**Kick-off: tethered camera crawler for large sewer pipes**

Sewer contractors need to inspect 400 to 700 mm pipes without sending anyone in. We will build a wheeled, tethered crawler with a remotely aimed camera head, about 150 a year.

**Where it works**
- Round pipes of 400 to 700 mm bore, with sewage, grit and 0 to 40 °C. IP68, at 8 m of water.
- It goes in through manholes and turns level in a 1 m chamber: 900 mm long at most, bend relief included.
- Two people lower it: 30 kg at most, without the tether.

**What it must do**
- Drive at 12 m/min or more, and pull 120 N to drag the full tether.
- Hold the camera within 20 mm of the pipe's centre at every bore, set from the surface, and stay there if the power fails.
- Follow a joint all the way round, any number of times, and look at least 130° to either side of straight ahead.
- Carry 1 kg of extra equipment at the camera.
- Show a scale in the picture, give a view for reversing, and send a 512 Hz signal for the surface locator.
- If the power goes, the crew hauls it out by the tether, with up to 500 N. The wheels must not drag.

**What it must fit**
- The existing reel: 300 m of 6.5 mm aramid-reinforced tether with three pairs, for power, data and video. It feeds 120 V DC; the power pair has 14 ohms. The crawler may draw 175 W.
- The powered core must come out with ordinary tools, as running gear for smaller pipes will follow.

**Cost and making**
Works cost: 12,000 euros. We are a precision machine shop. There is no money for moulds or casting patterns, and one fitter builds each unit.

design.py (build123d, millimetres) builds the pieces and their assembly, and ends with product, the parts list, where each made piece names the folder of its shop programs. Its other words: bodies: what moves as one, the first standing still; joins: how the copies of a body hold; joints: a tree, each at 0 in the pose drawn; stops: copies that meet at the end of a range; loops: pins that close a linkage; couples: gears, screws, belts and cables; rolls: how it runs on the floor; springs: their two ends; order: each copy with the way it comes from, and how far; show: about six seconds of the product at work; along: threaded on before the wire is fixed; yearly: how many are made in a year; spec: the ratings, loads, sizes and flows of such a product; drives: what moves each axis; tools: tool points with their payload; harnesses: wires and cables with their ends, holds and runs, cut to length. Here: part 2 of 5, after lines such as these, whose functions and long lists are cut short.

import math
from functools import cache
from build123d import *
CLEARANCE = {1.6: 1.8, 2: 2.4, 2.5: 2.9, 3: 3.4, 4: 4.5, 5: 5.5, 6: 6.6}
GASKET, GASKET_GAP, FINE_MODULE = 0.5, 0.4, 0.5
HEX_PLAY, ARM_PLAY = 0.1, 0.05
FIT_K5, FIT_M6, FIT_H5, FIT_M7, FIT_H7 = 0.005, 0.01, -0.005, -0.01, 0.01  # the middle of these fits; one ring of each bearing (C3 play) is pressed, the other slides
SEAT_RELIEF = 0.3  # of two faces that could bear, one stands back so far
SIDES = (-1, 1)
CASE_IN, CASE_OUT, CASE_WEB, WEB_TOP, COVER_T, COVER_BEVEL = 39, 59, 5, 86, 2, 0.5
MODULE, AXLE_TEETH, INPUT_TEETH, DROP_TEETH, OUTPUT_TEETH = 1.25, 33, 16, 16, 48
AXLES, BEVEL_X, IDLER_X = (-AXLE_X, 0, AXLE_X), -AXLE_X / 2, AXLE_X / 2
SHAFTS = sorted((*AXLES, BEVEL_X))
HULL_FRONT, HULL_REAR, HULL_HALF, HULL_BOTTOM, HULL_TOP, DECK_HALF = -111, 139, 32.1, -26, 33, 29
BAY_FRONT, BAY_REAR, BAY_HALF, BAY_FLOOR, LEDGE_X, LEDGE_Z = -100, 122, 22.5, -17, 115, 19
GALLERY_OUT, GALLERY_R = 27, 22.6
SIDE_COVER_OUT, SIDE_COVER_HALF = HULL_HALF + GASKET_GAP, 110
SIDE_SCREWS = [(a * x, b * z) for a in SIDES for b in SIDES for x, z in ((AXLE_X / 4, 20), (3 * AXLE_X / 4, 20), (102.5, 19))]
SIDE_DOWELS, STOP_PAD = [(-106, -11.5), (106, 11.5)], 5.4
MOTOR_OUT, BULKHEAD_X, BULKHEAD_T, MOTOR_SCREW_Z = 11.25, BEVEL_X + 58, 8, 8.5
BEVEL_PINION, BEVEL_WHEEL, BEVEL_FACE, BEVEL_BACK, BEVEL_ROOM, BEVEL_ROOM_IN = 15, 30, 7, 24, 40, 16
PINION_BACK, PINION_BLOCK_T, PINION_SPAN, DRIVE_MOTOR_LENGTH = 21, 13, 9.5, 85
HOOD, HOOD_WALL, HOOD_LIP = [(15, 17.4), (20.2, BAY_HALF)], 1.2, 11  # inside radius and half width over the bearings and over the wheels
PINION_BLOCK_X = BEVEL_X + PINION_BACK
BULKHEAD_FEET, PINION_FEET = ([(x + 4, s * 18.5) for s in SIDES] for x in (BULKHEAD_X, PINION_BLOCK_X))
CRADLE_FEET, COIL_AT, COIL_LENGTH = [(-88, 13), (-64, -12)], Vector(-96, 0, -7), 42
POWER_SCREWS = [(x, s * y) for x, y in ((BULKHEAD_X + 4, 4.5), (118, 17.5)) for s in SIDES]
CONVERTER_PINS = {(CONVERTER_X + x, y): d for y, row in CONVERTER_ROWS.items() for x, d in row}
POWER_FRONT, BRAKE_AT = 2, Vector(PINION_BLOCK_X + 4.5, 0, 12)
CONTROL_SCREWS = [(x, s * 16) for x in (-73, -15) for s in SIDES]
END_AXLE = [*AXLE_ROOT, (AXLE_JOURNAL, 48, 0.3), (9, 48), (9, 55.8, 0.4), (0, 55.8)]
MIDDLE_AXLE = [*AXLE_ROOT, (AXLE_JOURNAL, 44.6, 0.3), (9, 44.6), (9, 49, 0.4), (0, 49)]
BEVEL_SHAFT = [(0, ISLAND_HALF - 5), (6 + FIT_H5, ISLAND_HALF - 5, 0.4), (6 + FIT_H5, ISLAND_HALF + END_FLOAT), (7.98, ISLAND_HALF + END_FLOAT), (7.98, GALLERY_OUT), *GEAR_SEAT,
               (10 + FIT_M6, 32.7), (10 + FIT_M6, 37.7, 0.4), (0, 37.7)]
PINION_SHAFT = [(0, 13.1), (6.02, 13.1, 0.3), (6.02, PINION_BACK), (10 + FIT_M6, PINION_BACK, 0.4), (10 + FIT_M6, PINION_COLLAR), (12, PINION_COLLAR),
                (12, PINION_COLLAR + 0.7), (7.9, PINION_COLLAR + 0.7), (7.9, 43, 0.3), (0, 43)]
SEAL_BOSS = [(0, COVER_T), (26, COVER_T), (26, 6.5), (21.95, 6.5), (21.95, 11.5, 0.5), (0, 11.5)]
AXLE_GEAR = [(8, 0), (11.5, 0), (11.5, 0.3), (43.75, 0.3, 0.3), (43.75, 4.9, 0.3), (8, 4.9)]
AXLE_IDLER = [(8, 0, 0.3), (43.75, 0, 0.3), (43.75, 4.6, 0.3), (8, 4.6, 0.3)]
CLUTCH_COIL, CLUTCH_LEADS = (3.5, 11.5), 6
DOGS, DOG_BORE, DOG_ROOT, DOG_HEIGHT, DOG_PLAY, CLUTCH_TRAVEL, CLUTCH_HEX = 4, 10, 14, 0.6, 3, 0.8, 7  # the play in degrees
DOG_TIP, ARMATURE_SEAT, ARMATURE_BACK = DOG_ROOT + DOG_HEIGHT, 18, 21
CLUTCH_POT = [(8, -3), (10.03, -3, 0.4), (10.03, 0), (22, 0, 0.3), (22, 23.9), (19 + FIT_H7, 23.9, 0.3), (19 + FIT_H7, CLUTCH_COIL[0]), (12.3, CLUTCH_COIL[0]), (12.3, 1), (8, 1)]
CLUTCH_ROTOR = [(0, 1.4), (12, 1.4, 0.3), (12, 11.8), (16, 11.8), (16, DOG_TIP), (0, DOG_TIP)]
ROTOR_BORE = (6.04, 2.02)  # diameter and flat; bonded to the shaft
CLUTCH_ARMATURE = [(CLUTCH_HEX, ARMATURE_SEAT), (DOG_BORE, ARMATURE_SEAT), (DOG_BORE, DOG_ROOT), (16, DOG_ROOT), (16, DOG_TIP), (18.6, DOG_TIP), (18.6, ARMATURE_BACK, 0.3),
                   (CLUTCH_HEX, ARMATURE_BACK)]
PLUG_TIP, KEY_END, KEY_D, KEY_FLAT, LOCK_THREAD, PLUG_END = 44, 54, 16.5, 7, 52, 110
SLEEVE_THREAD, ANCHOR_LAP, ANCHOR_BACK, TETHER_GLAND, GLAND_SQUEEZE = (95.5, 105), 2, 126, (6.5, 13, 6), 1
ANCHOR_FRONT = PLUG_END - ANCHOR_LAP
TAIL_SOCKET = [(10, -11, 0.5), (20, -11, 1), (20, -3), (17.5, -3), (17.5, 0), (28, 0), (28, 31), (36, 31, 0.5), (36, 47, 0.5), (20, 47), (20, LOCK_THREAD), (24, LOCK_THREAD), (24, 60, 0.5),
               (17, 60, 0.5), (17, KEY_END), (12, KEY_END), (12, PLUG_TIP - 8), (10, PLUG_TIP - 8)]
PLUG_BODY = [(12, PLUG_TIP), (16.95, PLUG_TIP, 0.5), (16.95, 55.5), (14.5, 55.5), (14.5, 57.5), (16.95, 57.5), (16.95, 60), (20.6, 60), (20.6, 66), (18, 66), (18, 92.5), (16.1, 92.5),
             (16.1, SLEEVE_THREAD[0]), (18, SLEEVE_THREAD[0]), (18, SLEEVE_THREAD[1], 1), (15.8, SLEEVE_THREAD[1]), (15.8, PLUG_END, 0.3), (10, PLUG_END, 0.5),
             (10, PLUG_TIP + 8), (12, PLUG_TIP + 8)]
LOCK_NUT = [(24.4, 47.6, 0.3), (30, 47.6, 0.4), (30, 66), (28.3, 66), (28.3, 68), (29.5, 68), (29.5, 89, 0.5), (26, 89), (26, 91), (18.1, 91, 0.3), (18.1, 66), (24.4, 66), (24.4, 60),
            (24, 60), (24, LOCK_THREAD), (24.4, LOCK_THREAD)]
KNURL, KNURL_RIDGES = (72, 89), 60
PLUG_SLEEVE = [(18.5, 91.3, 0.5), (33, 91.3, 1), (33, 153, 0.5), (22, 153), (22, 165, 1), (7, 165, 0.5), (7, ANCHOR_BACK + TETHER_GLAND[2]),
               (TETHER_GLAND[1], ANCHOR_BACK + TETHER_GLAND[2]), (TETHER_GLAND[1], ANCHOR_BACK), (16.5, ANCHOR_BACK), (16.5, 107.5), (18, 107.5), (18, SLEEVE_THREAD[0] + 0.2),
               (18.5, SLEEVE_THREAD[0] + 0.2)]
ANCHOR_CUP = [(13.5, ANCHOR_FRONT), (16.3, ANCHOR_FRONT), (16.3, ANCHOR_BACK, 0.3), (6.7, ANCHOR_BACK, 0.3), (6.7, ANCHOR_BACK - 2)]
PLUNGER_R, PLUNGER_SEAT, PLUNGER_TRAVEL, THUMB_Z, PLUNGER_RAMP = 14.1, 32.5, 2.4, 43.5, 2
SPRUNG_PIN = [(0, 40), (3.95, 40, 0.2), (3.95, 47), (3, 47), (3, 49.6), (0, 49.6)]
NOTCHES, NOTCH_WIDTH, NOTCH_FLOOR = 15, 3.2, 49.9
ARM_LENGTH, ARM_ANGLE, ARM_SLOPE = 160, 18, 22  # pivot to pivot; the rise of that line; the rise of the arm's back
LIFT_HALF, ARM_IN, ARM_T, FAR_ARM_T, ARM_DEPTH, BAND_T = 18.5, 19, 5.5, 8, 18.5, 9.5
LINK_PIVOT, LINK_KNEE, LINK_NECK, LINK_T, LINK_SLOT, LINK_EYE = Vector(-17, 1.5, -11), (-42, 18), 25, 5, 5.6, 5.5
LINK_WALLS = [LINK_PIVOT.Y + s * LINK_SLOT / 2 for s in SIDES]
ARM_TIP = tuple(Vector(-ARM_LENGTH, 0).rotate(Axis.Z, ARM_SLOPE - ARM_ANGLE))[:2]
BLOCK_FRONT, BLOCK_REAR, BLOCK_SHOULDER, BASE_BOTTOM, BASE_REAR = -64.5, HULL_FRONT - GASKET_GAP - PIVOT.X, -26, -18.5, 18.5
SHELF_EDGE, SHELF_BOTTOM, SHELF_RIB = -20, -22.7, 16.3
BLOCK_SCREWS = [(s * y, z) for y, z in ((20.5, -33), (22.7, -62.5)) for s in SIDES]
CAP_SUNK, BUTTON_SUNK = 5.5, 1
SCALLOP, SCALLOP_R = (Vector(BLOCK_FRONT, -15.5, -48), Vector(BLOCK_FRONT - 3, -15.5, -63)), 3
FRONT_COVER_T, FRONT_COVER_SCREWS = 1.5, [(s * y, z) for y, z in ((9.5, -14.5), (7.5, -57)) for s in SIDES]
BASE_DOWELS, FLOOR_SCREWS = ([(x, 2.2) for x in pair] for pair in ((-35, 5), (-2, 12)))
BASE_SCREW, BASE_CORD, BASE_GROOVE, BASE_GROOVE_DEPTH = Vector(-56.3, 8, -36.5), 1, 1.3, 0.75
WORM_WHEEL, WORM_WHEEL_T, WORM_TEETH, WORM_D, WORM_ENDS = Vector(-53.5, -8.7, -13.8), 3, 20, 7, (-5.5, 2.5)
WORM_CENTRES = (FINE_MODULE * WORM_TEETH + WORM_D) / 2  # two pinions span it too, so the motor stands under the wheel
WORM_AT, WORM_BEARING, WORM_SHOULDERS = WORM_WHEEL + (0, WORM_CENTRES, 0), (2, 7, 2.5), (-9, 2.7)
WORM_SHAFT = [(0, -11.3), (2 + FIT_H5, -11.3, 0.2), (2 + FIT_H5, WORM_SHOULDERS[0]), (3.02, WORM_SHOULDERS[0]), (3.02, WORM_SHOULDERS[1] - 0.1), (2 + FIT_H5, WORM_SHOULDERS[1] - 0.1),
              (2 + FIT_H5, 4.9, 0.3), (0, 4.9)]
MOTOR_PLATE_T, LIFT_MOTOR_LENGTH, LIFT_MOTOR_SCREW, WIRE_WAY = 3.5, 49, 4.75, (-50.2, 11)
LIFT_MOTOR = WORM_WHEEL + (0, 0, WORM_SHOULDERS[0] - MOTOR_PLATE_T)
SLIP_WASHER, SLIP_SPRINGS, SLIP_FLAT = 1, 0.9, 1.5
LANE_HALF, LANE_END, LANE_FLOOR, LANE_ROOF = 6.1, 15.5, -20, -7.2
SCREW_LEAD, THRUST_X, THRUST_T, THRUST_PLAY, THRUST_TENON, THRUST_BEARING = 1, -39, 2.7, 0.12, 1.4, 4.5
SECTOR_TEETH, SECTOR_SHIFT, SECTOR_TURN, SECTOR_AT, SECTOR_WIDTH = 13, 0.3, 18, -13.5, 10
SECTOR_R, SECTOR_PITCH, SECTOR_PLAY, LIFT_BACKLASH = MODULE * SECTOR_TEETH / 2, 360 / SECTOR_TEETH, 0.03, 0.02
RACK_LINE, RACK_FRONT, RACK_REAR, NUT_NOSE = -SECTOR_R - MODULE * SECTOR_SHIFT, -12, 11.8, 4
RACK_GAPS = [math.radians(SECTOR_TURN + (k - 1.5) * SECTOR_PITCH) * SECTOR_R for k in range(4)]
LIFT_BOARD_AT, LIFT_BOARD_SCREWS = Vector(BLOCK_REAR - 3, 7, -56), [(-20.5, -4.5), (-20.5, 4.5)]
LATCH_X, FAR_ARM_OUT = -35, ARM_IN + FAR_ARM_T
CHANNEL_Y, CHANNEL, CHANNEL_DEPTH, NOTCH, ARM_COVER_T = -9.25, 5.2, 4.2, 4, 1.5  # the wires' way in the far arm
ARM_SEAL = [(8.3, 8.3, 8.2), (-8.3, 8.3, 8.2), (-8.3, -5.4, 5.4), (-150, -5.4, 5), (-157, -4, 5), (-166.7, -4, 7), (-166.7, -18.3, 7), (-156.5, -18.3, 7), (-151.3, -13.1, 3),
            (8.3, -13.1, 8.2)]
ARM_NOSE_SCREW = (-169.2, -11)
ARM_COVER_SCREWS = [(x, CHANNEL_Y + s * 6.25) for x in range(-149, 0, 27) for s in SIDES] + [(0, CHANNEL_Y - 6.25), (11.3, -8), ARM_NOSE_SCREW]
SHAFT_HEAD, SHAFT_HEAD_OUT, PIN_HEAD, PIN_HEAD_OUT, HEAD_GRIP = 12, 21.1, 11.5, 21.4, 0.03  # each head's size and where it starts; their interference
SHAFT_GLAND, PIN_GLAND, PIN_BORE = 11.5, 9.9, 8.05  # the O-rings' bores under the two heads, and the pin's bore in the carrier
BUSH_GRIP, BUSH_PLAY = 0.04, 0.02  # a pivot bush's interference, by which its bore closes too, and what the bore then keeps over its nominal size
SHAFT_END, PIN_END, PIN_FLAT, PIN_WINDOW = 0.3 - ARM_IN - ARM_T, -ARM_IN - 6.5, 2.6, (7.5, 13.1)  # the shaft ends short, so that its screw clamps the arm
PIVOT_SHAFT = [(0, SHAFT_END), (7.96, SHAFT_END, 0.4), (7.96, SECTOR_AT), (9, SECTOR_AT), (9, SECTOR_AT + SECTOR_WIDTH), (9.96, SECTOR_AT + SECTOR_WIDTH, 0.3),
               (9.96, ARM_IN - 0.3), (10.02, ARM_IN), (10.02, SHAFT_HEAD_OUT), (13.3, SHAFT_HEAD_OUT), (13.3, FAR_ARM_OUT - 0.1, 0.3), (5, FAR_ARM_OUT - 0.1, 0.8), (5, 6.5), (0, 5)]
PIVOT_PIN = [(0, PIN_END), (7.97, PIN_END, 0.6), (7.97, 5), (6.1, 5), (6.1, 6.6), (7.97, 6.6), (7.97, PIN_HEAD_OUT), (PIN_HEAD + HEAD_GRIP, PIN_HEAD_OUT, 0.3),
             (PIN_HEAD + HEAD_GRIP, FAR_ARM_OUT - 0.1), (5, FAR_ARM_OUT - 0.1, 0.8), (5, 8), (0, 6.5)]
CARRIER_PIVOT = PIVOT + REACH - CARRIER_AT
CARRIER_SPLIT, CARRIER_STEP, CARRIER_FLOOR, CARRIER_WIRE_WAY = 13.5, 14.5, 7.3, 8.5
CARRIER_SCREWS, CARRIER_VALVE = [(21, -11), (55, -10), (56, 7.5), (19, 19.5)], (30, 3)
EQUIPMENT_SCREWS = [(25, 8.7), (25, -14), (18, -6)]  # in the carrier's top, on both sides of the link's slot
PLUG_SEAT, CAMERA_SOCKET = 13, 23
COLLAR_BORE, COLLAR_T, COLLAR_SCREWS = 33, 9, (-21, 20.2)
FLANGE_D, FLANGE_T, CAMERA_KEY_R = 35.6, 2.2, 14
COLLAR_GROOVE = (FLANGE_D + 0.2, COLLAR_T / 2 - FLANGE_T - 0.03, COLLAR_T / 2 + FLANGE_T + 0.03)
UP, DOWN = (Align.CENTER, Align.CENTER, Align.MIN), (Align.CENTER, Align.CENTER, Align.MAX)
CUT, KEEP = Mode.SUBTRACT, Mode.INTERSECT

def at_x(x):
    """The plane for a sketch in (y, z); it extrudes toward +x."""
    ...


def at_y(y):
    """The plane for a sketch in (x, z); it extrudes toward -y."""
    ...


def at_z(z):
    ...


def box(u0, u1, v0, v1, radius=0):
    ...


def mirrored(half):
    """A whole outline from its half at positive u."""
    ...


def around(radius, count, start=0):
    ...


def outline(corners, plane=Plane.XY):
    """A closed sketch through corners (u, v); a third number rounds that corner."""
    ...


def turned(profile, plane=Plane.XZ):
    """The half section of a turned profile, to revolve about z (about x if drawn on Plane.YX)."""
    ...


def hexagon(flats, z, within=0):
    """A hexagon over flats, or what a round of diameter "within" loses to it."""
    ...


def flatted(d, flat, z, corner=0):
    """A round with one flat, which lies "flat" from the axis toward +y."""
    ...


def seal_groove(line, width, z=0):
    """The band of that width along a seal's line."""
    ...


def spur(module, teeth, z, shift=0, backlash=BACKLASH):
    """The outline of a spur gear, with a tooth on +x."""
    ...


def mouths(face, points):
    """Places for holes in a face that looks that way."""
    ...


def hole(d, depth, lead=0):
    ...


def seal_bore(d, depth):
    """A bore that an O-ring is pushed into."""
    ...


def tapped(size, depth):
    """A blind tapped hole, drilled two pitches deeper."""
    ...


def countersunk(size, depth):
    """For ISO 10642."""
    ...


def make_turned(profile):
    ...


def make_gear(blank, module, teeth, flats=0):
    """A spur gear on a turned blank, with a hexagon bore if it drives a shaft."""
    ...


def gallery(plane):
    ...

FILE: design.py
SIDE_COVER = box(-SIDE_COVER_HALF, SIDE_COVER_HALF, HULL_BOTTOM, -HULL_BOTTOM, 8)


def make_side_cover():
    """In one piece with its bearing bosses. Pads round the screws stand on the hull, and set the gasket's squeeze and the axles' end float."""
    with BuildPart() as cover:
        extrude(outline(SIDE_COVER), COVER_T)
        with Locations([(x, 0) for x in AXLES]):
            add(make_turned(SEAL_BOSS))
        with Locations((BEVEL_X, 0)):
            Cylinder(13, 6.5, align=UP)
        with Locations(SIDE_SCREWS):
            Cylinder(STOP_PAD / 2, GASKET_GAP, align=DOWN)
        with mouths("-Z", [(x, 0, 0) for x in SHAFTS]):
            hole(19 + FIT_H7, 5.2, lead=0.3)  # bearing 6800
            hole(16, 5.6)
        with mouths("+Z", [(x, 0, SEAL_BOSS[-1][1]) for x in AXLES]):
            hole(17, 3, lead=0.3)  # lip seal 10 x 17 x 3
            hole(12.4, 5)  # O-ring 10 x 1.5
            hole(10.4, 7)
        with mouths("+Z", [(*p, COVER_T) for p in SIDE_SCREWS]):
            countersunk(3, COVER_T + GASKET_GAP)
        with mouths("+Z", [(*p, COVER_T) for p in SIDE_DOWELS]):
            hole(3.03, COVER_T)
    return cover.part


def make_side_gasket():
    with BuildPart() as gasket:
        extrude(outline(SIDE_COVER), GASKET)
        extrude(gallery(Plane.XY), GASKET, mode=CUT)
        with mouths("+Z", [(*p, GASKET) for p in SIDE_SCREWS]):
            hole(STOP_PAD + 0.2, GASKET)
        with mouths("+Z", [(*p, GASKET) for p in SIDE_DOWELS]):
            hole(3.1, GASKET)
    return gasket.part


def make_end_axle():
    with BuildPart() as axle:
        revolve(turned(END_AXLE), Axis.Z)
        extrude(hexagon(8, GALLERY_OUT, within=14), 4.9, mode=CUT)
        extrude(hexagon(8, 48, within=14), 8, mode=CUT)
        with mouths("+Z", [(0, 0, END_AXLE[-1][1])]):
            tapped(4, 8.5)
    return axle.part


def make_middle_axle():
    with BuildPart() as axle:
        revolve(turned(MIDDLE_AXLE), Axis.Z)
        extrude(hexagon(8, GALLERY_OUT, within=14), 4.9, mode=CUT)
        extrude(hexagon(8, 44.6, within=14), 8, mode=CUT)
        with mouths("+Z", [(0, 0, MIDDLE_AXLE[-1][1])]):
            tapped(4, 8.5)
    return axle.part


def make_bevel_shaft():
    """The bevel wheel and a spur gear sit between its two bearings."""
    with BuildPart() as shaft:
        revolve(turned(BEVEL_SHAFT), Axis.Z)
        extrude(hexagon(8, GALLERY_OUT, within=14), 4.9, mode=CUT)
        extrude(outline(box(-4, 4, 3, 5)), BEVEL_BACK, mode=CUT)  # the bevel wheel's flat
    return shaft.part


def make_pinion_shaft():
    """A flat drives the bevel pinion; the clutch's armature slides on the hexagon."""
    with BuildPart() as shaft:
        revolve(turned(PINION_SHAFT), Axis.Z)
        extrude(outline(box(-4, 4, 2, 4), at_z(PINION_BACK)), -9, mode=CUT)
        extrude(hexagon(CLUTCH_HEX, PINION_SHAFT[-3][1], within=14), 10, mode=CUT)
    return shaft.part


def make_pinion_block():
    """Carries each pinion shaft in two bearings. The rear one stands out, and is the pilot of the clutch's pot."""
    with BuildPart() as block:
        extrude(outline(mirrored([(BAY_HALF - 0.05, BAY_FLOOR, 1), (BAY_HALF - 0.05, LEDGE_Z, 1), (13, LEDGE_Z), (13, BRAKE_AT.Z, 5.2)]), at_x(0)), PINION_BLOCK_T)
        for face, x, depth in (("-X", 0, 5), ("+X", PINION_BLOCK_T, PINION_BLOCK_T - PINION_SPAN)):
            with mouths(face, [(x, s * MOTOR_OUT, 0) for s in SIDES]):
                hole(19 + FIT_H7, depth + 0.03, lead=0.3)  # bearing 6800
                hole(17, PINION_BLOCK_T)
        with mouths("+Z", [(x - PINION_BLOCK_X, y, LEDGE_Z) for x, y in CONTROL_SCREWS[2:]]):
            tapped(2.5, 7.3)
        with mouths("+Z", [BRAKE_AT - (PINION_BLOCK_X, 0, 0)]):
            tapped(3, 5.6)
        with mouths("-Z", [(x - PINION_BLOCK_X, y, BAY_FLOOR) for x, y in PINION_FEET]):
            tapped(3, 7.8)
    return block.part


def dog_gaps(turn):
    """What is milled away between the dogs."""
    half = (180 / DOGS + DOG_PLAY / 2) / 2
    with BuildSketch(at_z(DOG_ROOT)) as sketch:
        Circle(DOG_BORE / 2)
        with PolarLocations(0, DOGS, turn):
            Polygon((0, 0), *around(12, 1, -half), *around(12, 1, half), align=None)
    return sketch.sketch


def make_clutch_pot():
    """Closes the magnetic circuit, and lines the pinion shaft up with the motor."""
    with BuildPart() as pot:
        revolve(turned(CLUTCH_POT), Axis.Z)
        with mouths("+Y", [(0, 11, CLUTCH_LEADS)]):
            hole(3.5, 3)
    return pot.part


def make_clutch_rotor():
    with BuildPart() as rotor:
        revolve(turned(CLUTCH_ROTOR), Axis.Z)
        extrude(dog_gaps(0), DOG_HEIGHT, mode=CUT)
        extrude(flatted(*ROTOR_BORE, 0), DOG_TIP, mode=CUT)
    return rotor.part


def make_clutch_armature():
    with BuildPart() as armature:
        revolve(turned(CLUTCH_ARMATURE), Axis.Z)
        extrude(dog_gaps(180 / DOGS), DOG_HEIGHT, mode=CUT)
        extrude(hexagon(CLUTCH_HEX + HEX_PLAY, ARMATURE_SEAT), ARMATURE_BACK - ARMATURE_SEAT, mode=CUT)
    return armature.part


def make_axle_gear():
    return make_gear(AXLE_GEAR, MODULE, AXLE_TEETH, flats=8)


def make_axle_idler():
    return make_gear(AXLE_IDLER, MODULE, AXLE_TEETH)


def make_bulkhead():
    with BuildPart() as bulkhead:
        extrude(outline(mirrored([(BAY_HALF - 0.05, BAY_FLOOR, 1), (BAY_HALF - 0.05, 17.5, 1), (8, 17.5), (8, LEDGE_Z)]), at_x(0)), BULKHEAD_T)
        with mouths("+X", [(BULKHEAD_T, s * MOTOR_OUT, 0) for s in SIDES]):
            hole(10, BULKHEAD_T, lead=0.3)  # one bore for the pilots of motor and clutch
        with mouths("-X", [(0, s * MOTOR_OUT, a * MOTOR_SCREW_Z) for s in SIDES for a in SIDES]):
            countersunk(2.5, BULKHEAD_T)
        with mouths("+Z", [(x - BULKHEAD_X, y, LEDGE_Z) for x, y in POWER_SCREWS[:2]]):
            tapped(2.5, 5.5)
        with mouths("-Z", [(x - BULKHEAD_X, y, BAY_FLOOR) for x, y in BULKHEAD_FEET]):
            tapped(3, 8)
    return bulkhead.part


def hood_line(radius, rear):
    return [(BEVEL_X - radius, BAY_FLOOR), (rear, BAY_FLOOR), (rear, radius, radius - HOOD_LIP - 1), (BEVEL_X - radius, radius, radius)]


def make_coil_cradle():
    """Holds the locating coil, and the control board's front end above it. Its hood keeps the bevel gears' grease off the boards."""
    (low, step), (high, wall), rear = *HOOD, PINION_BLOCK_X - 0.2
    with BuildPart() as cradle:
        extrude(outline(box(-97, -57, -20, 20, 4), at_z(BAY_FLOOR)), 3)
        extrude(outline(hood_line(low + HOOD_WALL, rear), at_y(0)), step, both=True)
        for s in SIDES:
            extrude(outline(hood_line(high + HOOD_WALL, rear), at_y(s * (wall - 0.2))), s * (wall - 0.2 - step + HOOD_WALL))
            extrude(outline(hood_line(high, rear - HOOD_WALL), at_y(s * wall)), s * (wall - step), mode=CUT)
        extrude(outline(hood_line(low, rear - HOOD_WALL), at_y(0)), wall, both=True, mode=CUT)
        extrude(outline(box(BEVEL_X, rear, BAY_FLOOR, HOOD_LIP), at_y(0)), wall, both=True, mode=CUT)
        for x in (-92, -67):
            extrude(outline(box(x, x + 6, -9, 9), at_z(BAY_FLOOR)), COIL_AT.Z - BAY_FLOOR)
        with Locations(Plane(COIL_AT, z_dir=(1, 0, 0))):
            Cylinder(6.05, COIL_LENGTH, align=UP, mode=CUT)
        with Locations([(*p, BAY_FLOOR) for p in CRADLE_FEET]):
            Cylinder(4.5, 12, align=UP)
        with Locations([(*p, BAY_FLOOR) for p in CONTROL_SCREWS[:2]]):
            Cylinder(3.8, LEDGE_Z - BAY_FLOOR, align=UP)
        with mouths("+Z", [(*p, LEDGE_Z) for p in CONTROL_SCREWS[:2]]):
            hole(3.6, 8)  # heat-set insert M2.5
        with mouths("-Z", [(*p, BAY_FLOOR) for p in CRADLE_FEET]):
            hole(4.2, 9)  # heat-set insert M3
    return cradle.part


def make_board(corners, thickness, screws, size):
    with BuildPart() as board:
        extrude(outline(corners), thickness)
        with mouths("+Z", [(*p, thickness) for p in screws]):
            hole(size + 0.2, thickness)
    return board.part


def make_power_board():
    half = [(POWER_FRONT, 21.5, 1), (BAY_REAR - 0.5, 21.5, 3), (BAY_REAR - 0.5, 14, 1), (105, 14, 2)]
    with BuildPart() as board:
        add(make_board(half + [(x, -y, r) for x, y, r in reversed(half)], 1.6, POWER_SCREWS, 2.5))
        for pin, d in CONVERTER_PINS.items():
            with Locations(pin):
                Hole(d / 2)
    return board.part


def make_control_board():
    """Waisted between the hoods of the bevel wheels."""
    half = [(-77, 20, 3), (-54.5, 20, 1), (-54.5, 15.8, 1.5), (-21, 15.8, 1.5), (-21, 20, 1), (-11, 20, 3)]
    return make_board(half + [(x, -y, r) for x, y, r in reversed(half)], 1.6, CONTROL_SCREWS, 2.5)


def make_tail_socket():
    """The plug's collar seats on its end; the floor of the keyed bore stands clear of the plug's nose."""
    with BuildPart() as socket:
        revolve(turned(TAIL_SOCKET), Axis.Z)
        extrude(flatted(KEY_D + 0.1, KEY_FLAT + 0.05, PLUG_TIP - SEAT_RELIEF, 2.6), KEY_END - PLUG_TIP + SEAT_RELIEF, mode=CUT)
        for s in SIDES:
            extrude(outline(box(s * 16, s * 19, -12, 12), at_z(31)), 16, mode=CUT)  # spanner 32
        with mouths("+Z", [(0, PLUNGER_R, 47)]):
            hole(4, 47 - PLUNGER_SEAT)
        with BuildSketch(at_y(18)):  # its ends stop the thumb pin
            with Locations((0, THUMB_Z - PLUNGER_TRAVEL / 2)):
                SlotOverall(PLUNGER_TRAVEL + 2, 2.1, rotation=90)
        extrude(amount=3, mode=CUT)
    return socket.part


def make_sprung_pin():
    """The nut's notches ride over its ramp as it is done up; to undo the nut, the pin is drawn back by thumb."""
    tip = SPRUNG_PIN[-1][1]
    with BuildPart() as pin:
        revolve(turned(SPRUNG_PIN), Axis.Z)
        extrude(outline([(-1.5, tip), (-1.5, tip - PLUNGER_RAMP), (PLUNGER_RAMP - 1.5, tip)], at_y(0)), 2, both=True, mode=CUT)
        with mouths("+Y", [(0, 2, THUMB_Z)]):
            hole(2, 4)
    return pin.part


def make_plug_body():
    """The flat on its nose is the key. The sleeve clamps the anchor cup to its rear end; the floor of the half lap stands clear."""
    with BuildPart() as body:
        revolve(turned(PLUG_BODY), Axis.Z)
        with BuildSketch(at_z(PLUG_TIP)):
            Circle(10)
            add(flatted(KEY_D, KEY_FLAT, 0, 2.6), mode=CUT)
        extrude(amount=KEY_END + 0.2 - PLUG_TIP, mode=CUT)
        extrude(outline(box(-9, 9, -0.05, 9), at_z(ANCHOR_FRONT - SEAT_RELIEF)), ANCHOR_LAP + SEAT_RELIEF, mode=CUT)
    return body.part


def make_anchor_cup():
    """The tether's aramid is splayed and potted in its open cone, mouth up, with the gland under it as the dam. A pull wedges the resin in.
    The half lap keeps it from turning with the sleeve."""
    with BuildPart() as cup:
        revolve(turned(ANCHOR_CUP), Axis.Z)
        extrude(outline(box(-9, 9, -9, 0.05), at_z(ANCHOR_FRONT)), ANCHOR_LAP, mode=CUT)
    return cup.part


def make_lock_nut():
    with BuildPart() as nut:
        revolve(turned(LOCK_NUT), Axis.Z)
        with BuildSketch(at_z(NOTCH_FLOOR)):  # the sprung pin drops into one of these
            with PolarLocations(PLUNGER_R, NOTCHES, 90):
                Rectangle(5, NOTCH_WIDTH)
        extrude(amount=-3, mode=CUT)
        with BuildSketch(at_z(KNURL[0])):
            with PolarLocations(LOCK_NUT[5][0] / 2, KNURL_RIDGES):
                Polygon((-0.2, 0), (0.1, -0.5), (0.1, 0.5), align=None)
        extrude(amount=KNURL[1] - KNURL[0], mode=CUT)
    return nut.part


def make_plug_sleeve():
    return make_turned(PLUG_SLEEVE)


# ---------------------------------------------------------------- lift
def pivot_seat(shaft, depth):
    """For a flanged bush with an O-ring behind it."""
    hole(shaft + 2, 4.1, lead=0.3)
    hole(shaft + 0.2, depth)


RACK_LANE, WIRE_LANE = (-59.6, LANE_END, WORM_WHEEL.Y - LANE_HALF, WORM_WHEEL.Y + LANE_HALF, 2.6), (-53.2, 7, 7, 13.5, 3.2)


def front_cover_line(gap=0):
    return mirrored([(11.3 + gap, -61 - gap, 3 + gap), (11.3 + gap, -36), (13.2 + gap, -24), (13.2 + gap, -10.5 + gap, 3 + gap)])


def base_seal_line(beyond=0):
    """The O-ring's way round the base's underside."""
    inset = 1.5 - beyond
    return box(BLOCK_FRONT + FRONT_COVER_T + inset, BASE_REAR - inset, inset - LIFT_HALF, LIFT_HALF - inset, 3 + beyond)


def lift_board_line(gap=0):
    """Along the board and across it."""
    return [(s * (24 + gap), a * (9 + gap), 4.2 + s) for s, a in ((-1, -1), (1, -1), (1, 1), (-1, 1))]


def thrust_mortise(z):
    with BuildSketch(at_z(z)) as sketch:
        with Locations((THRUST_X, WORM_WHEEL.Y)):
            SlotOverall(10.4, THRUST_T + THRUST_PLAY, rotation=90)
    return sketch.sketch


def motor_plate_line(z, gap):
    """Round the motor at the origin, and round the worm shaft toward +y."""
    with BuildSketch(at_z(z)) as sketch:
        Circle(6.7 + gap)
        with Locations((0, WORM_CENTRES / 2)):
            SlotCenterToCenter(WORM_CENTRES, 10.4 + 2 * gap, rotation=90)
    return sketch.sketch


def make_motor_plate():
    """Carries the motor and the worm shaft's lower bearing. It lies in a pocket of the block, and the worm shaft keeps it down."""
    with BuildPart() as plate:
        extrude(motor_plate_line(0, 0), MOTOR_PLATE_T)
        with mouths("+Z", [(0, 0, MOTOR_PLATE_T)]):
            hole(6, MOTOR_PLATE_T)
        with BuildSketch(at_z(MOTOR_PLATE_T)):
            SlotCenterToCenter(2 * LIFT_MOTOR_SCREW + 4, 3.2)
        extrude(amount=-1.7, mode=CUT)
        with mouths("+Z", [(s * LIFT_MOTOR_SCREW, 0, MOTOR_PLATE_T) for s in SIDES]):
            hole(CLEARANCE[1.6], MOTOR_PLATE_T)
        with mouths("+Z", [(0, WORM_CENTRES, MOTOR_PLATE_T)]):
            hole(WORM_BEARING[1] + FIT_M7, WORM_BEARING[2])  # bearing MR72
            hole(5, MOTOR_PLATE_T)
    return plate.part


def make_worm_shaft(profile=WORM_SHAFT):
    """The worm is pressed on; the flat is the pinion's."""
    with BuildPart() as shaft:
        revolve(turned(profile), Axis.Z)
        extrude(outline(box(-2, 2, 1, 2), at_z(WORM_ENDS[0] - 0.5)), -4, mode=CUT)
    return shaft.part


def make_friction_washer():
    """One on each side of the worm wheel, keyed to the lead screw. The nut loads the disc springs until they slip at 0.25 N m."""
    with BuildPart() as washer:
        Cylinder(4.3, SLIP_WASHER, align=UP)
        extrude(flatted(4.2, SLIP_FLAT + 0.1, 0), SLIP_WASHER, mode=CUT)
    return washer.part

def make_lift_block():
    """The lift's motor stands in it. Its shelf reaches back over the lid, closes the base from below and carries the rack."""
    with BuildPart() as block:
        extrude(outline([(BLOCK_FRONT, -DECK_HALF, 2.5), (BLOCK_REAR, -DECK_HALF), (BLOCK_REAR, DECK_HALF), (BLOCK_FRONT, DECK_HALF, 2.5)], at_z(-85)), 85 + BLOCK_SHOULDER)
        extrude(outline([(BLOCK_FRONT, BLOCK_SHOULDER), (BLOCK_REAR, BLOCK_SHOULDER), (BLOCK_REAR, SHELF_BOTTOM), (BASE_REAR, SHELF_BOTTOM), (BASE_REAR, BASE_BOTTOM),
                         (BLOCK_FRONT, BASE_BOTTOM)], at_y(0)), LIFT_HALF, both=True)
        for s in SIDES:
            extrude(outline([(-38, -24), (20, -24), (20, SHELF_EDGE), (-38, SHELF_EDGE, 1.6)], at_y(s * SHELF_RIB)), -s * 3, mode=CUT)
        extrude(outline([(BLOCK_FRONT, -75.5), (BLOCK_FRONT, -85), (-50, -85)], at_y(0)), DECK_HALF, both=True, mode=CUT)
        extrude(outline([(LIFT_BOARD_AT.Y + v, LIFT_BOARD_AT.Z + u, r) for u, v, r in lift_board_line(0.3)], at_x(LIFT_BOARD_AT.X - 1)), 4, dir=(1, 0, 0), mode=CUT)
        extrude(outline(box(-1, 16.3, -73, BASE_SCREW.Z, 3.2), at_x(-60)), 12, mode=CUT)
        extrude(outline(box(-7, 4, -73, -66, 3.2), at_x(-57)), 12, mode=CUT)  # the way for the motor's leads
        extrude(outline(box(*RACK_LANE), at_z(LANE_FLOOR)), 2, mode=CUT)
        extrude(thrust_mortise(LANE_FLOOR), -THRUST_TENON, mode=CUT)
        extrude(outline(front_cover_line(0.15), at_x(BLOCK_FRONT)), FRONT_COVER_T, mode=CUT)
        with Locations(Plane(SCALLOP[0], z_dir=SCALLOP[1] - SCALLOP[0])):
            add(make_turned([(0, -SCALLOP_R), (2 * SCALLOP_R, -SCALLOP_R, SCALLOP_R - 0.01, "R"), (2 * SCALLOP_R, 20), (0, 20)]), mode=CUT)
        extrude(Pos(WORM_WHEEL.X, WORM_WHEEL.Y) * motor_plate_line(LIFT_MOTOR.Z, 0.05), 10, mode=CUT)
        with mouths("+Z", [LIFT_MOTOR]):
            hole(13.5, LIFT_MOTOR_LENGTH + 0.3)
        with mouths("+Z", [(*WIRE_WAY, BASE_BOTTOM)]):
            hole(6, 23, lead=0.5)
        with mouths("-Z", [BASE_SCREW]):
            hole(CLEARANCE[4], BASE_BOTTOM - BASE_SCREW.Z)
        with mouths("+Z", [(*p, BASE_BOTTOM) for p in BASE_DOWELS]):
            hole(4.03, 3.2)
        with mouths("-Z", [(*p, SHELF_BOTTOM) for p in FLOOR_SCREWS]):
            countersunk(3, BASE_BOTTOM - SHELF_BOTTOM)
        for spots, head, sunk in ((BLOCK_SCREWS[:2], 9.5, CAP_SUNK), (BLOCK_SCREWS[2:], 10, BUTTON_SUNK)):
            with mouths("-X", [(BLOCK_FRONT, *p) for p in spots]):
                hole(head, sunk)
                hole(CLEARANCE[5], 20)
        with mouths("+X", [LIFT_BOARD_AT + (-1, v, u) for u, v in LIFT_BOARD_SCREWS]):
            tapped(2, 3.8)
        with mouths("-X", [(BLOCK_FRONT + FRONT_COVER_T, *p) for p in FRONT_COVER_SCREWS[2:]]):
            hole(2, 5)  # tapped M2
    return block.part


def make_block_gasket():
    with BuildPart() as gasket:
        extrude(outline(box(-28.5, 28.5, -84.5, BLOCK_SHOULDER - 0.5, 2)), GASKET)
        extrude(outline(box(-2.3, 15.3, -80.3, -31.7, 3.2)), GASKET, mode=CUT)
        with mouths("+Z", [(y, z, GASKET) for y, z in BLOCK_SCREWS]):
            hole(5.2, GASKET)
    return gasket.part


def make_front_cover():
    """A wear plate, let in flush, with no opening behind it"""
    with BuildPart() as cover:
        extrude(outline(front_cover_line()), FRONT_COVER_T)
        with mouths("+Z", [(*p, FRONT_COVER_T) for p in FRONT_COVER_SCREWS]):
            countersunk(2, FRONT_COVER_T)
    return cover.part


def make_lift_base():
    """A piece apart from the block, and open beneath, so that gears and wires go in in plain view"""
    sector = (SECTOR_AT - 0.1, SECTOR_AT + SECTOR_WIDTH + 0.1)
    with BuildPart() as base:
        extrude(outline([(BLOCK_FRONT, BASE_BOTTOM), (BASE_REAR, BASE_BOTTOM), (BASE_REAR, -4, 2), (11, 8, 6), (-10, 8, 8), (-24, -1, 10), (BLOCK_FRONT, -1, 8)], at_y(0)),
                LIFT_HALF, both=True)
        for front, floor in ((-30, -16), (-41, -13), (-49, -9.6), (-70, -7.4)):  # the levelling link's slot
            extrude(outline(box(front, -6.7, *LINK_WALLS, 2.7), at_z(floor)), 30, mode=CUT)
        extrude(outline(box(-70, -44, -6.5, 6.5, 3.2), at_z(-4)), 10, mode=CUT)
        for pocket, roof in ((RACK_LANE, LANE_ROOF), ((-12.3, 12.3, *sector, 2.6), 3), ((-8.3, 8.3, *sector, 2.6), 6.4), (WIRE_LANE, -5.5), ((-16, *WIRE_LANE[1:]), 1.5)):
            extrude(outline(box(*pocket), at_z(BASE_BOTTOM)), roof - BASE_BOTTOM, mode=CUT)
        extrude(thrust_mortise(LANE_ROOF), THRUST_TENON, mode=CUT)
        extrude(seal_groove(base_seal_line, BASE_GROOVE, BASE_BOTTOM), BASE_GROOVE_DEPTH, mode=CUT)
        extrude(outline(front_cover_line(0.15), at_x(BLOCK_FRONT)), FRONT_COVER_T, mode=CUT)
        with mouths("-Y", [(0, -LIFT_HALF, 0)]):
            pivot_seat(8, 6)
        with mouths("+Y", [(0, LIFT_HALF, 0)]):
            hole(12, 4.1, lead=0.3)
            hole(10.03, 24)
        with mouths("+Y", [(LINK_PIVOT.X, LIFT_HALF, LINK_PIVOT.Z)]):
            hole(3.98, LIFT_HALF - LINK_PIVOT.Y, lead=0.3)
        extrude(outline(box(WORM_AT.X - 4.5, WORM_AT.X + 4.5, WORM_WHEEL.Y, WORM_AT.Y + 4.5, 4.4), at_z(WORM_AT.Z + WORM_SHOULDERS[1])), -10, mode=CUT)
        with mouths("-Z", [WORM_AT + (0, 0, WORM_SHOULDERS[1])]):
            hole(WORM_BEARING[1] + FIT_M7, WORM_BEARING[2])  # bearing MR72
            hole(5, WORM_BEARING[2] + 0.2)
        with mouths("-Z", [(BASE_SCREW.X, BASE_SCREW.Y, BASE_BOTTOM)]):
            tapped(4, 8.2)
        with mouths("-Z", [(*p, BASE_BOTTOM) for p in BASE_DOWELS]):
            hole(3.98, 4.2)
        with mouths("-Z", [(*p, BASE_BOTTOM) for p in FLOOR_SCREWS]):
            tapped(3, 6.7)
        with mouths("-X", [(BLOCK_FRONT + FRONT_COVER_T, *p) for p in FRONT_COVER_SCREWS[:2]]):
            hole(2, 6)  # tapped M2
    return base.part


def make_lift_rack():
    """It slides in grease between the lane's floor and roof. The ball nut is screwed into its front end."""
    root, tip = (MODULE * ((math.pi / 2 + LIFT_BACKLASH) / 2 + k * math.tan(math.radians(20))) for k in (-1.25, 1))
    low, high, half = RACK_LINE - 1.25 * MODULE, RACK_LINE + MODULE, LANE_HALF - 0.05
    with BuildPart() as rack:
        extrude(outline([(RACK_FRONT, -half), (RACK_REAR, -half, 2.6), (RACK_REAR, half, 2.6), (RACK_FRONT, half)], at_z(LANE_FLOOR)), high - LANE_FLOOR)
        for x in RACK_GAPS:
            extrude(outline([(x - root, low), (x + root, low), (x + tip, high), (x - tip, high)], at_y(0)), LANE_HALF, both=True, mode=CUT)
        with mouths("-X", [(RACK_FRONT, 0, WORM_WHEEL.Z)]):
            hole(10, NUT_NOSE + 1.5)  # tapped M10 x 1
            hole(9, NUT_NOSE + 3)
            hole(6.2, 18.5)
    return rack.part


def make_thrust_plate(thickness=THRUST_T):
    """Stands between the screw's two thrust bearings, with a tenon in the shelf and one in the base."""
    floor, roof, half = LANE_FLOOR - WORM_WHEEL.Z, LANE_ROOF - WORM_WHEEL.Z - 0.1, LANE_HALF - 0.1
    with BuildPart() as plate:
        extrude(outline(mirrored([(3.5, floor + 0.1 - THRUST_TENON), (3.5, floor), (half, floor), (half, roof), (3.5, roof), (3.5, roof + THRUST_TENON)])), thickness)
        with mouths("+Z", [(0, 0, thickness)]):
            hole(6.2, thickness)
    return plate.part


def sector_bore():
    return hexagon(8 + SECTOR_PLAY, 0).rotate(Axis.Z, SECTOR_PITCH / 2)


def make_lift_sector():
    """Four teeth of a pinion of 13. It is set on the shaft's hexagon with retaining compound, so that it has no play."""
    first, last = -1.5 * SECTOR_PITCH, 2.5 * SECTOR_PITCH
    with BuildPart() as sector:
        with BuildSketch():
            Polygon((0, 0), *[around(r, 1, a)[0] for r, a in ((5.99, first - 30), (6.9, first), (20, first), (20, last), (6.9, last), (5.99, last + 30))], align=None)
            Circle(SECTOR_R + MODULE * (1 + SECTOR_SHIFT), mode=KEEP)
            Circle(6)
        extrude(amount=SECTOR_WIDTH)
        extrude(spur(MODULE, SECTOR_TEETH, -1, SECTOR_SHIFT, LIFT_BACKLASH), SECTOR_WIDTH + 2, dir=(0, 0, 1), mode=KEEP)
        extrude(sector_bore(), SECTOR_WIDTH, mode=CUT)
    return sector.part


def make_pivot_shaft(profile=PIVOT_SHAFT):
    """Its head is pressed into the far arm. The wires enter its bore by the window in its side, and leave by the notch in its head."""
    with BuildPart() as shaft:
        revolve(turned(profile), Axis.Z)
        for flats, start, end in ((7, SHAFT_END, -ARM_IN), (8, SECTOR_AT, SECTOR_AT + SECTOR_WIDTH), (SHAFT_HEAD, SHAFT_HEAD_OUT, FAR_ARM_OUT)):
            extrude(hexagon(flats, start, within=16), end - start, mode=CUT)
        extrude(outline(box(-0.5, 6, -6, 6), at_z(7)), 6, mode=CUT)
        extrude(outline(box(-NOTCH / 2, NOTCH / 2, 0, 8), at_z(FAR_ARM_OUT)), -CHANNEL_DEPTH, mode=CUT)
        with mouths("-Z", [(0, 0, SHAFT_END)]):
            tapped(4, 8.5)
    return shaft.part


def bush_profile(shaft):
    bore, outside = shaft + BUSH_PLAY + BUSH_GRIP, shaft + 2 + BUSH_GRIP
    return [(bore, -2.5), (outside, -2.5, 0.3), (outside, 0), (shaft + 4, 0), (shaft + 4, 0.45), (bore, 0.45)]


def make_small_bush():
    return make_turned(bush_profile(8))


def make_large_bush():
    return make_turned(bush_profile(10))


def make_pivot_pin(profile=PIVOT_PIN):
    """Carries the carrier and ties the arms' front ends together: its head is pressed into the far arm, and the near arm's set screw stands in its slot."""
    with BuildPart() as pin:
        revolve(turned(profile), Axis.Z)  # O-ring 6 x 1.2
        extrude(outline(box(0, 6, -6, 6), at_z(PIN_WINDOW[0])), PIN_WINDOW[1] - PIN_WINDOW[0], mode=CUT)
        extrude(outline(box(PIN_FLAT, 6, -6, 6), at_z(-ARM_IN - ARM_T / 2)), 1.55, both=True, mode=CUT)
        extrude(outline(box(-NOTCH / 2, NOTCH / 2, -8, 0), at_z(FAR_ARM_OUT)), -CHANNEL_DEPTH, mode=CUT)
    return pin.part


ARM_HEX_TURN = ARM_SLOPE + SECTOR_TURN - 90


def arm_outline(plane):
    """Drawn with the arm's back along -x from the rear pivot."""
    with BuildSketch(plane) as sketch:
        add(outline([(0, 0), (-146, 0), (-152.3, 4.2), (-171, -11, 3), (-167, -ARM_DEPTH, 3), (11, -ARM_DEPTH, 5), (16.5, -11, 4), (13, -5, 2), (0, -5)]))
        Circle(7)
        with Locations((-148, -1)):
            Circle(6.8)
        for corner in ((-7, 0), (-141.3, 0)):
            fillet(sketch.vertices().sort_by_distance((*corner, 0))[0], 3.2)
        add(outline([(0, 0), (5.2, 4.6), (13.6, -6.1), (0, -10)]))
    return sketch.sketch


def far_arm_outline(plane):
    """With bosses round both pivots and the foremost screw"""
    with BuildSketch(plane) as sketch:
        add(arm_outline(Plane.XY))
        for centre, radius in (((0, 0), 10), (ARM_TIP, 8.8), (ARM_NOSE_SCREW, 3.2)):
            with Locations(centre):
                Circle(radius)
        for corner in ((-10, 0), (10, -1.4), (-154.8, -ARM_DEPTH), (-160.5, -2.4)):
            fillet(sketch.vertices().sort_by_distance((*corner, 0))[0], 3.2)
    return sketch.sketch


def make_near_arm():
    with BuildPart() as arm:
        extrude(arm_outline(Plane.XY), ARM_T)
        with BuildSketch(at_z(ARM_T)):  # the raised band
            with Locations((-77, -11.7)):
                SlotCenterToCenter(170, 12)
        extrude(amount=BAND_T - ARM_T)
        chamfer(arm.edges().group_by(Axis.Z)[-1], 3)
        extrude(hexagon(7 + ARM_PLAY, 0).rotate(Axis.Z, ARM_HEX_TURN), ARM_T, mode=CUT)
        with mouths("-Z", [(*ARM_TIP, 0)]):
            hole(8, 7, lead=0.3)
        with mouths("-Y", [(ARM_TIP[0], -ARM_DEPTH, ARM_T / 2)]):
            hole(3, 6)  # tapped M3
        with mouths("+Y", [(LATCH_X, 0, ARM_T / 2)]):
            tapped(3, 6.5)
    return arm.part


def make_far_arm():
    """The wires lie in its channel, from pivot to pivot. An O-ring sits under each pivot's head, and one runs round the channel."""
    outside = at_z(-FAR_ARM_T)
    with BuildPart() as arm:
        extrude(far_arm_outline(Plane.XY), -FAR_ARM_T)
        socket = [(*p, 1.1) for p in around((SHAFT_HEAD - HEAD_GRIP) / math.sqrt(3), 6, ARM_HEX_TURN)]
        extrude(outline(socket, outside), FAR_ARM_OUT - SHAFT_HEAD_OUT, mode=CUT)
        with mouths("-Z", [(0, 0, ARM_IN - SHAFT_HEAD_OUT)]):
            seal_bore(SHAFT_GLAND, 1.4)  # O-ring 10 x 1
            hole(10, FAR_ARM_T)
        with mouths("-Z", [(*ARM_TIP, -FAR_ARM_T)]):
            hole(PIN_HEAD, FAR_ARM_OUT - PIN_HEAD_OUT)
        with mouths("-Z", [(*ARM_TIP, ARM_IN - PIN_HEAD_OUT)]):
            seal_bore(PIN_GLAND, 1.6)  # O-ring 8 x 1.2
            hole(8, FAR_ARM_T)
        with BuildSketch(outside):
            with Locations((-80.5, CHANNEL_Y)):
                SlotCenterToCenter(139, CHANNEL)
            for start, end in (((0, 0), (-11, CHANNEL_Y)), ((-150, CHANNEL_Y - 0.5), ARM_TIP)):
                SlotCenterPoint((Vector(start) + end) / 2, end, NOTCH)
        extrude(amount=CHANNEL_DEPTH, mode=CUT)
        with BuildSketch(outside):
            for beyond, mode in ((BASE_GROOVE / 2, Mode.ADD), (-BASE_GROOVE / 2, CUT)):
                add(Face(outline(ARM_SEAL).wire().offset_2d(beyond)), mode=mode)
        extrude(amount=BASE_GROOVE_DEPTH, mode=CUT)
        with mouths("-Z", [(*p, -FAR_ARM_T) for p in ARM_COVER_SCREWS]):
            tapped(2, 4.2)
    return arm.part


def make_arm_cover():
    """Closes the far arm's channel, metal on metal over the O-ring"""
    with BuildPart() as cover:
        extrude(far_arm_outline(Plane.XY), ARM_COVER_T)
        with mouths("-Z", [(*p, 0) for p in ARM_COVER_SCREWS]):
            countersunk(2, ARM_COVER_T)
    return cover.part


def make_level_link(eye=LINK_EYE):
    """Cranked, to pass over the base and under the pivot pin when the lift is down."""
    (knee, rise), ends = LINK_KNEE, [(0, 0), (-ARM_LENGTH, 0)]
    with BuildPart() as link:
        with BuildSketch():
            add(outline([(1.5, 3.7), (knee, rise + 4.2, 30), (LINK_NECK - ARM_LENGTH, 4, 22), (-ARM_LENGTH, 4), (-ARM_LENGTH, -4), (LINK_NECK - ARM_LENGTH, -4, 30),
                         (knee, rise - 4.2, 22), (-1.5, -3.7)]))
            with Locations(ends):
                Circle(4.3)
        extrude(amount=LINK_T)
        with mouths("+Z", [(*p, LINK_T) for p in ends]):
            hole(eye, LINK_T)
    return link.part


def make_latch():
    with BuildPart() as latch:
        extrude(outline([(-28, 0), (-23, 0), (-21, 2.5, 2), (-15, 4.6, 6), (-3.5, 4, 1.6), (-3.5, 0), (3.5, 0), (3.5, 3.5, 1.6), (10, 3.5, 1), (10, 7, 1), (-5, 7), (-16, 8, 10),
                         (-25, 4.8, 5)]), 6)
        with mouths("+Y", [(0, 7, 3)]):
            hole(3.2, 7)
    return latch.part


CARRIER = [(0, -16.5), (61, -16.5, 1), (67, 4.5, 2), (46.5, 30, 6), (37, 30, 4), (33, 24.5, 6.5), (13, 24.5, 1), (9, 21, 6.5), (0, 21)]
CARRIER_COVER = [(CARRIER_STEP + 0.1, CARRIER[0][1]), *CARRIER[1:6], (CARRIER_STEP + 0.1, CARRIER[6][1])]
CARRIER_POCKET = [(17.5, -4, 3.2), (32, -4, 3.2), (46.2, 13.5, 3.2), (46.2, 27.2, 3.2), (38.5, 27.2, 3.2), (28.5, 7.7, 3.2), (17.5, 7.7, 3.2)]


def make_carrier():
    link_pin = CARRIER_PIVOT + LINK_PIVOT
    with BuildPart() as carrier:
        extrude(outline(CARRIER, at_y(0)), LIFT_HALF, both=True)
        for s in SIDES:
            extrude(outline([(0, s * 16.8), (7, s * LIFT_HALF), (0, s * LIFT_HALF)]), 30, both=True, mode=CUT)
        revolve(turned([(0, -5), (FLANGE_D, -5), (FLANGE_D, FLANGE_T - 5), (COLLAR_BORE, FLANGE_T - 5), (COLLAR_BORE, 0), (0, 0)], Plane.YX), Axis.X)
        with mouths("-X", [(-5, 0, 0)]):
            hole(30, 5 + PLUG_SEAT, lead=0.6)
            hole(CAMERA_SOCKET, 9 + PLUG_SEAT)
        with mouths("-X", [(PLUG_SEAT + 4, CARRIER_WIRE_WAY, 0)]):
            hole(5, 5)
        with mouths("-X", [(PLUG_SEAT, 0, CAMERA_KEY_R)]):
            hole(2.03, 4.2)
        extrude(outline(box(18.7, 80, *LINK_WALLS, 2.7)), 30, both=True, mode=CUT)
        extrude(outline(box(CARRIER_STEP, 80, CARRIER_SPLIT - GASKET_GAP, 20)), 30, both=True, mode=CUT)
        extrude(outline(CARRIER_POCKET, at_y(CARRIER_FLOOR)), -10, mode=CUT)
        with mouths("-Y", [(CARRIER_PIVOT.X, -LIFT_HALF, CARRIER_PIVOT.Z)]):
            hole(10, 2.6, lead=0.3)
        with mouths("+Y", [(CARRIER_PIVOT.X, CARRIER_FLOOR, CARRIER_PIVOT.Z)]):
            seal_bore(PIN_BORE, CARRIER_FLOOR + LIFT_HALF)  # the pivot pin, with its O-ring 6 x 1.2
        with mouths("+Y", [(link_pin.X, CARRIER_SPLIT - GASKET_GAP, link_pin.Z)]):
            hole(3.98, 19.5, lead=0.3)
        with mouths("+Y", [(x, CARRIER_SPLIT - GASKET_GAP, z) for x, z in CARRIER_SCREWS]):
            tapped(3, 5.5)
        with mouths("+Z", [(*p, CARRIER[6][1]) for p in EQUIPMENT_SCREWS]):
            tapped(4, 7)  # blind, for the extra equipment
    return carrier.part


def make_carrier_cover():
    thick = LIFT_HALF - CARRIER_SPLIT
    with BuildPart() as cover:
        extrude(outline(CARRIER_COVER), -thick)
        with mouths("-Z", [(CARRIER_PIVOT.X, CARRIER_PIVOT.Z, -thick)]):
            pivot_seat(8, thick)
        with mouths("-Z", [(*p, -thick) for p in CARRIER_SCREWS]):
            countersunk(3, thick)
        with mouths("-Z", [(*CARRIER_VALVE, -thick)]):
            hole(5, thick)  # tapped M5
    return cover.part


def make_carrier_gasket():
    with BuildPart() as gasket:
        extrude(outline(CARRIER_COVER), GASKET)
        extrude(outline(CARRIER_POCKET), GASKET, mode=CUT)
        with mouths("+Z", [(*p, GASKET) for p in CARRIER_SCREWS]):
            hole(CLEARANCE[3], GASKET)
    return gasket.part


def make_lift_board():
    return make_board(lift_board_line(), 1, LIFT_BOARD_SCREWS, 2)


def collar_half(s):
    """Its groove takes the flanges of both the camera plug and the carrier."""
    groove, start, end = COLLAR_GROOVE
    with BuildPart() as half:
        extrude(outline([(s * y, z) for y, z in ((0.4, 25), (11, 25), (19, 17), (22.5, 0), (20, -17), (20, -23), (17.5, -25.5), (0.4, -25.5))]), COLLAR_T, dir=(0, 0, 1))
        Cylinder(COLLAR_BORE / 2, COLLAR_T, align=UP, mode=CUT)
        with Locations((0, 0, start)):
            Cylinder(groove / 2, end - start, align=UP, mode=CUT)
    return half.part


def make_near_collar():
    with BuildPart() as collar:
        add(collar_half(-1))
        for z, size, head in zip(COLLAR_SCREWS, (4, 2.5), (7.4, 5)):
            with mouths("-X", [(-23, z, COLLAR_T / 2)]):
                hole(head, 13)
                hole(CLEARANCE[size], 23)
    return collar.part


def make_far_collar():
    with BuildPart() as collar:
        add(collar_half(1))
        for z, size in zip(COLLAR_SCREWS, (4, 2.5)):
            with mouths("-X", [(0.4, z, COLLAR_T / 2)]):
                tapped(size, 7.5)
    return collar.part


# ---------------------------------------------------------------- camera
FORK_POCKET, FORK_COVER = box(-8.4, 49, -13.4, 13.4, 3.2), (-10.5, 51)
FORK_LID = box(FORK_COVER[0] + 0.1, FORK_COVER[1] - 0.1, -19.6, 19.6, 4.4)
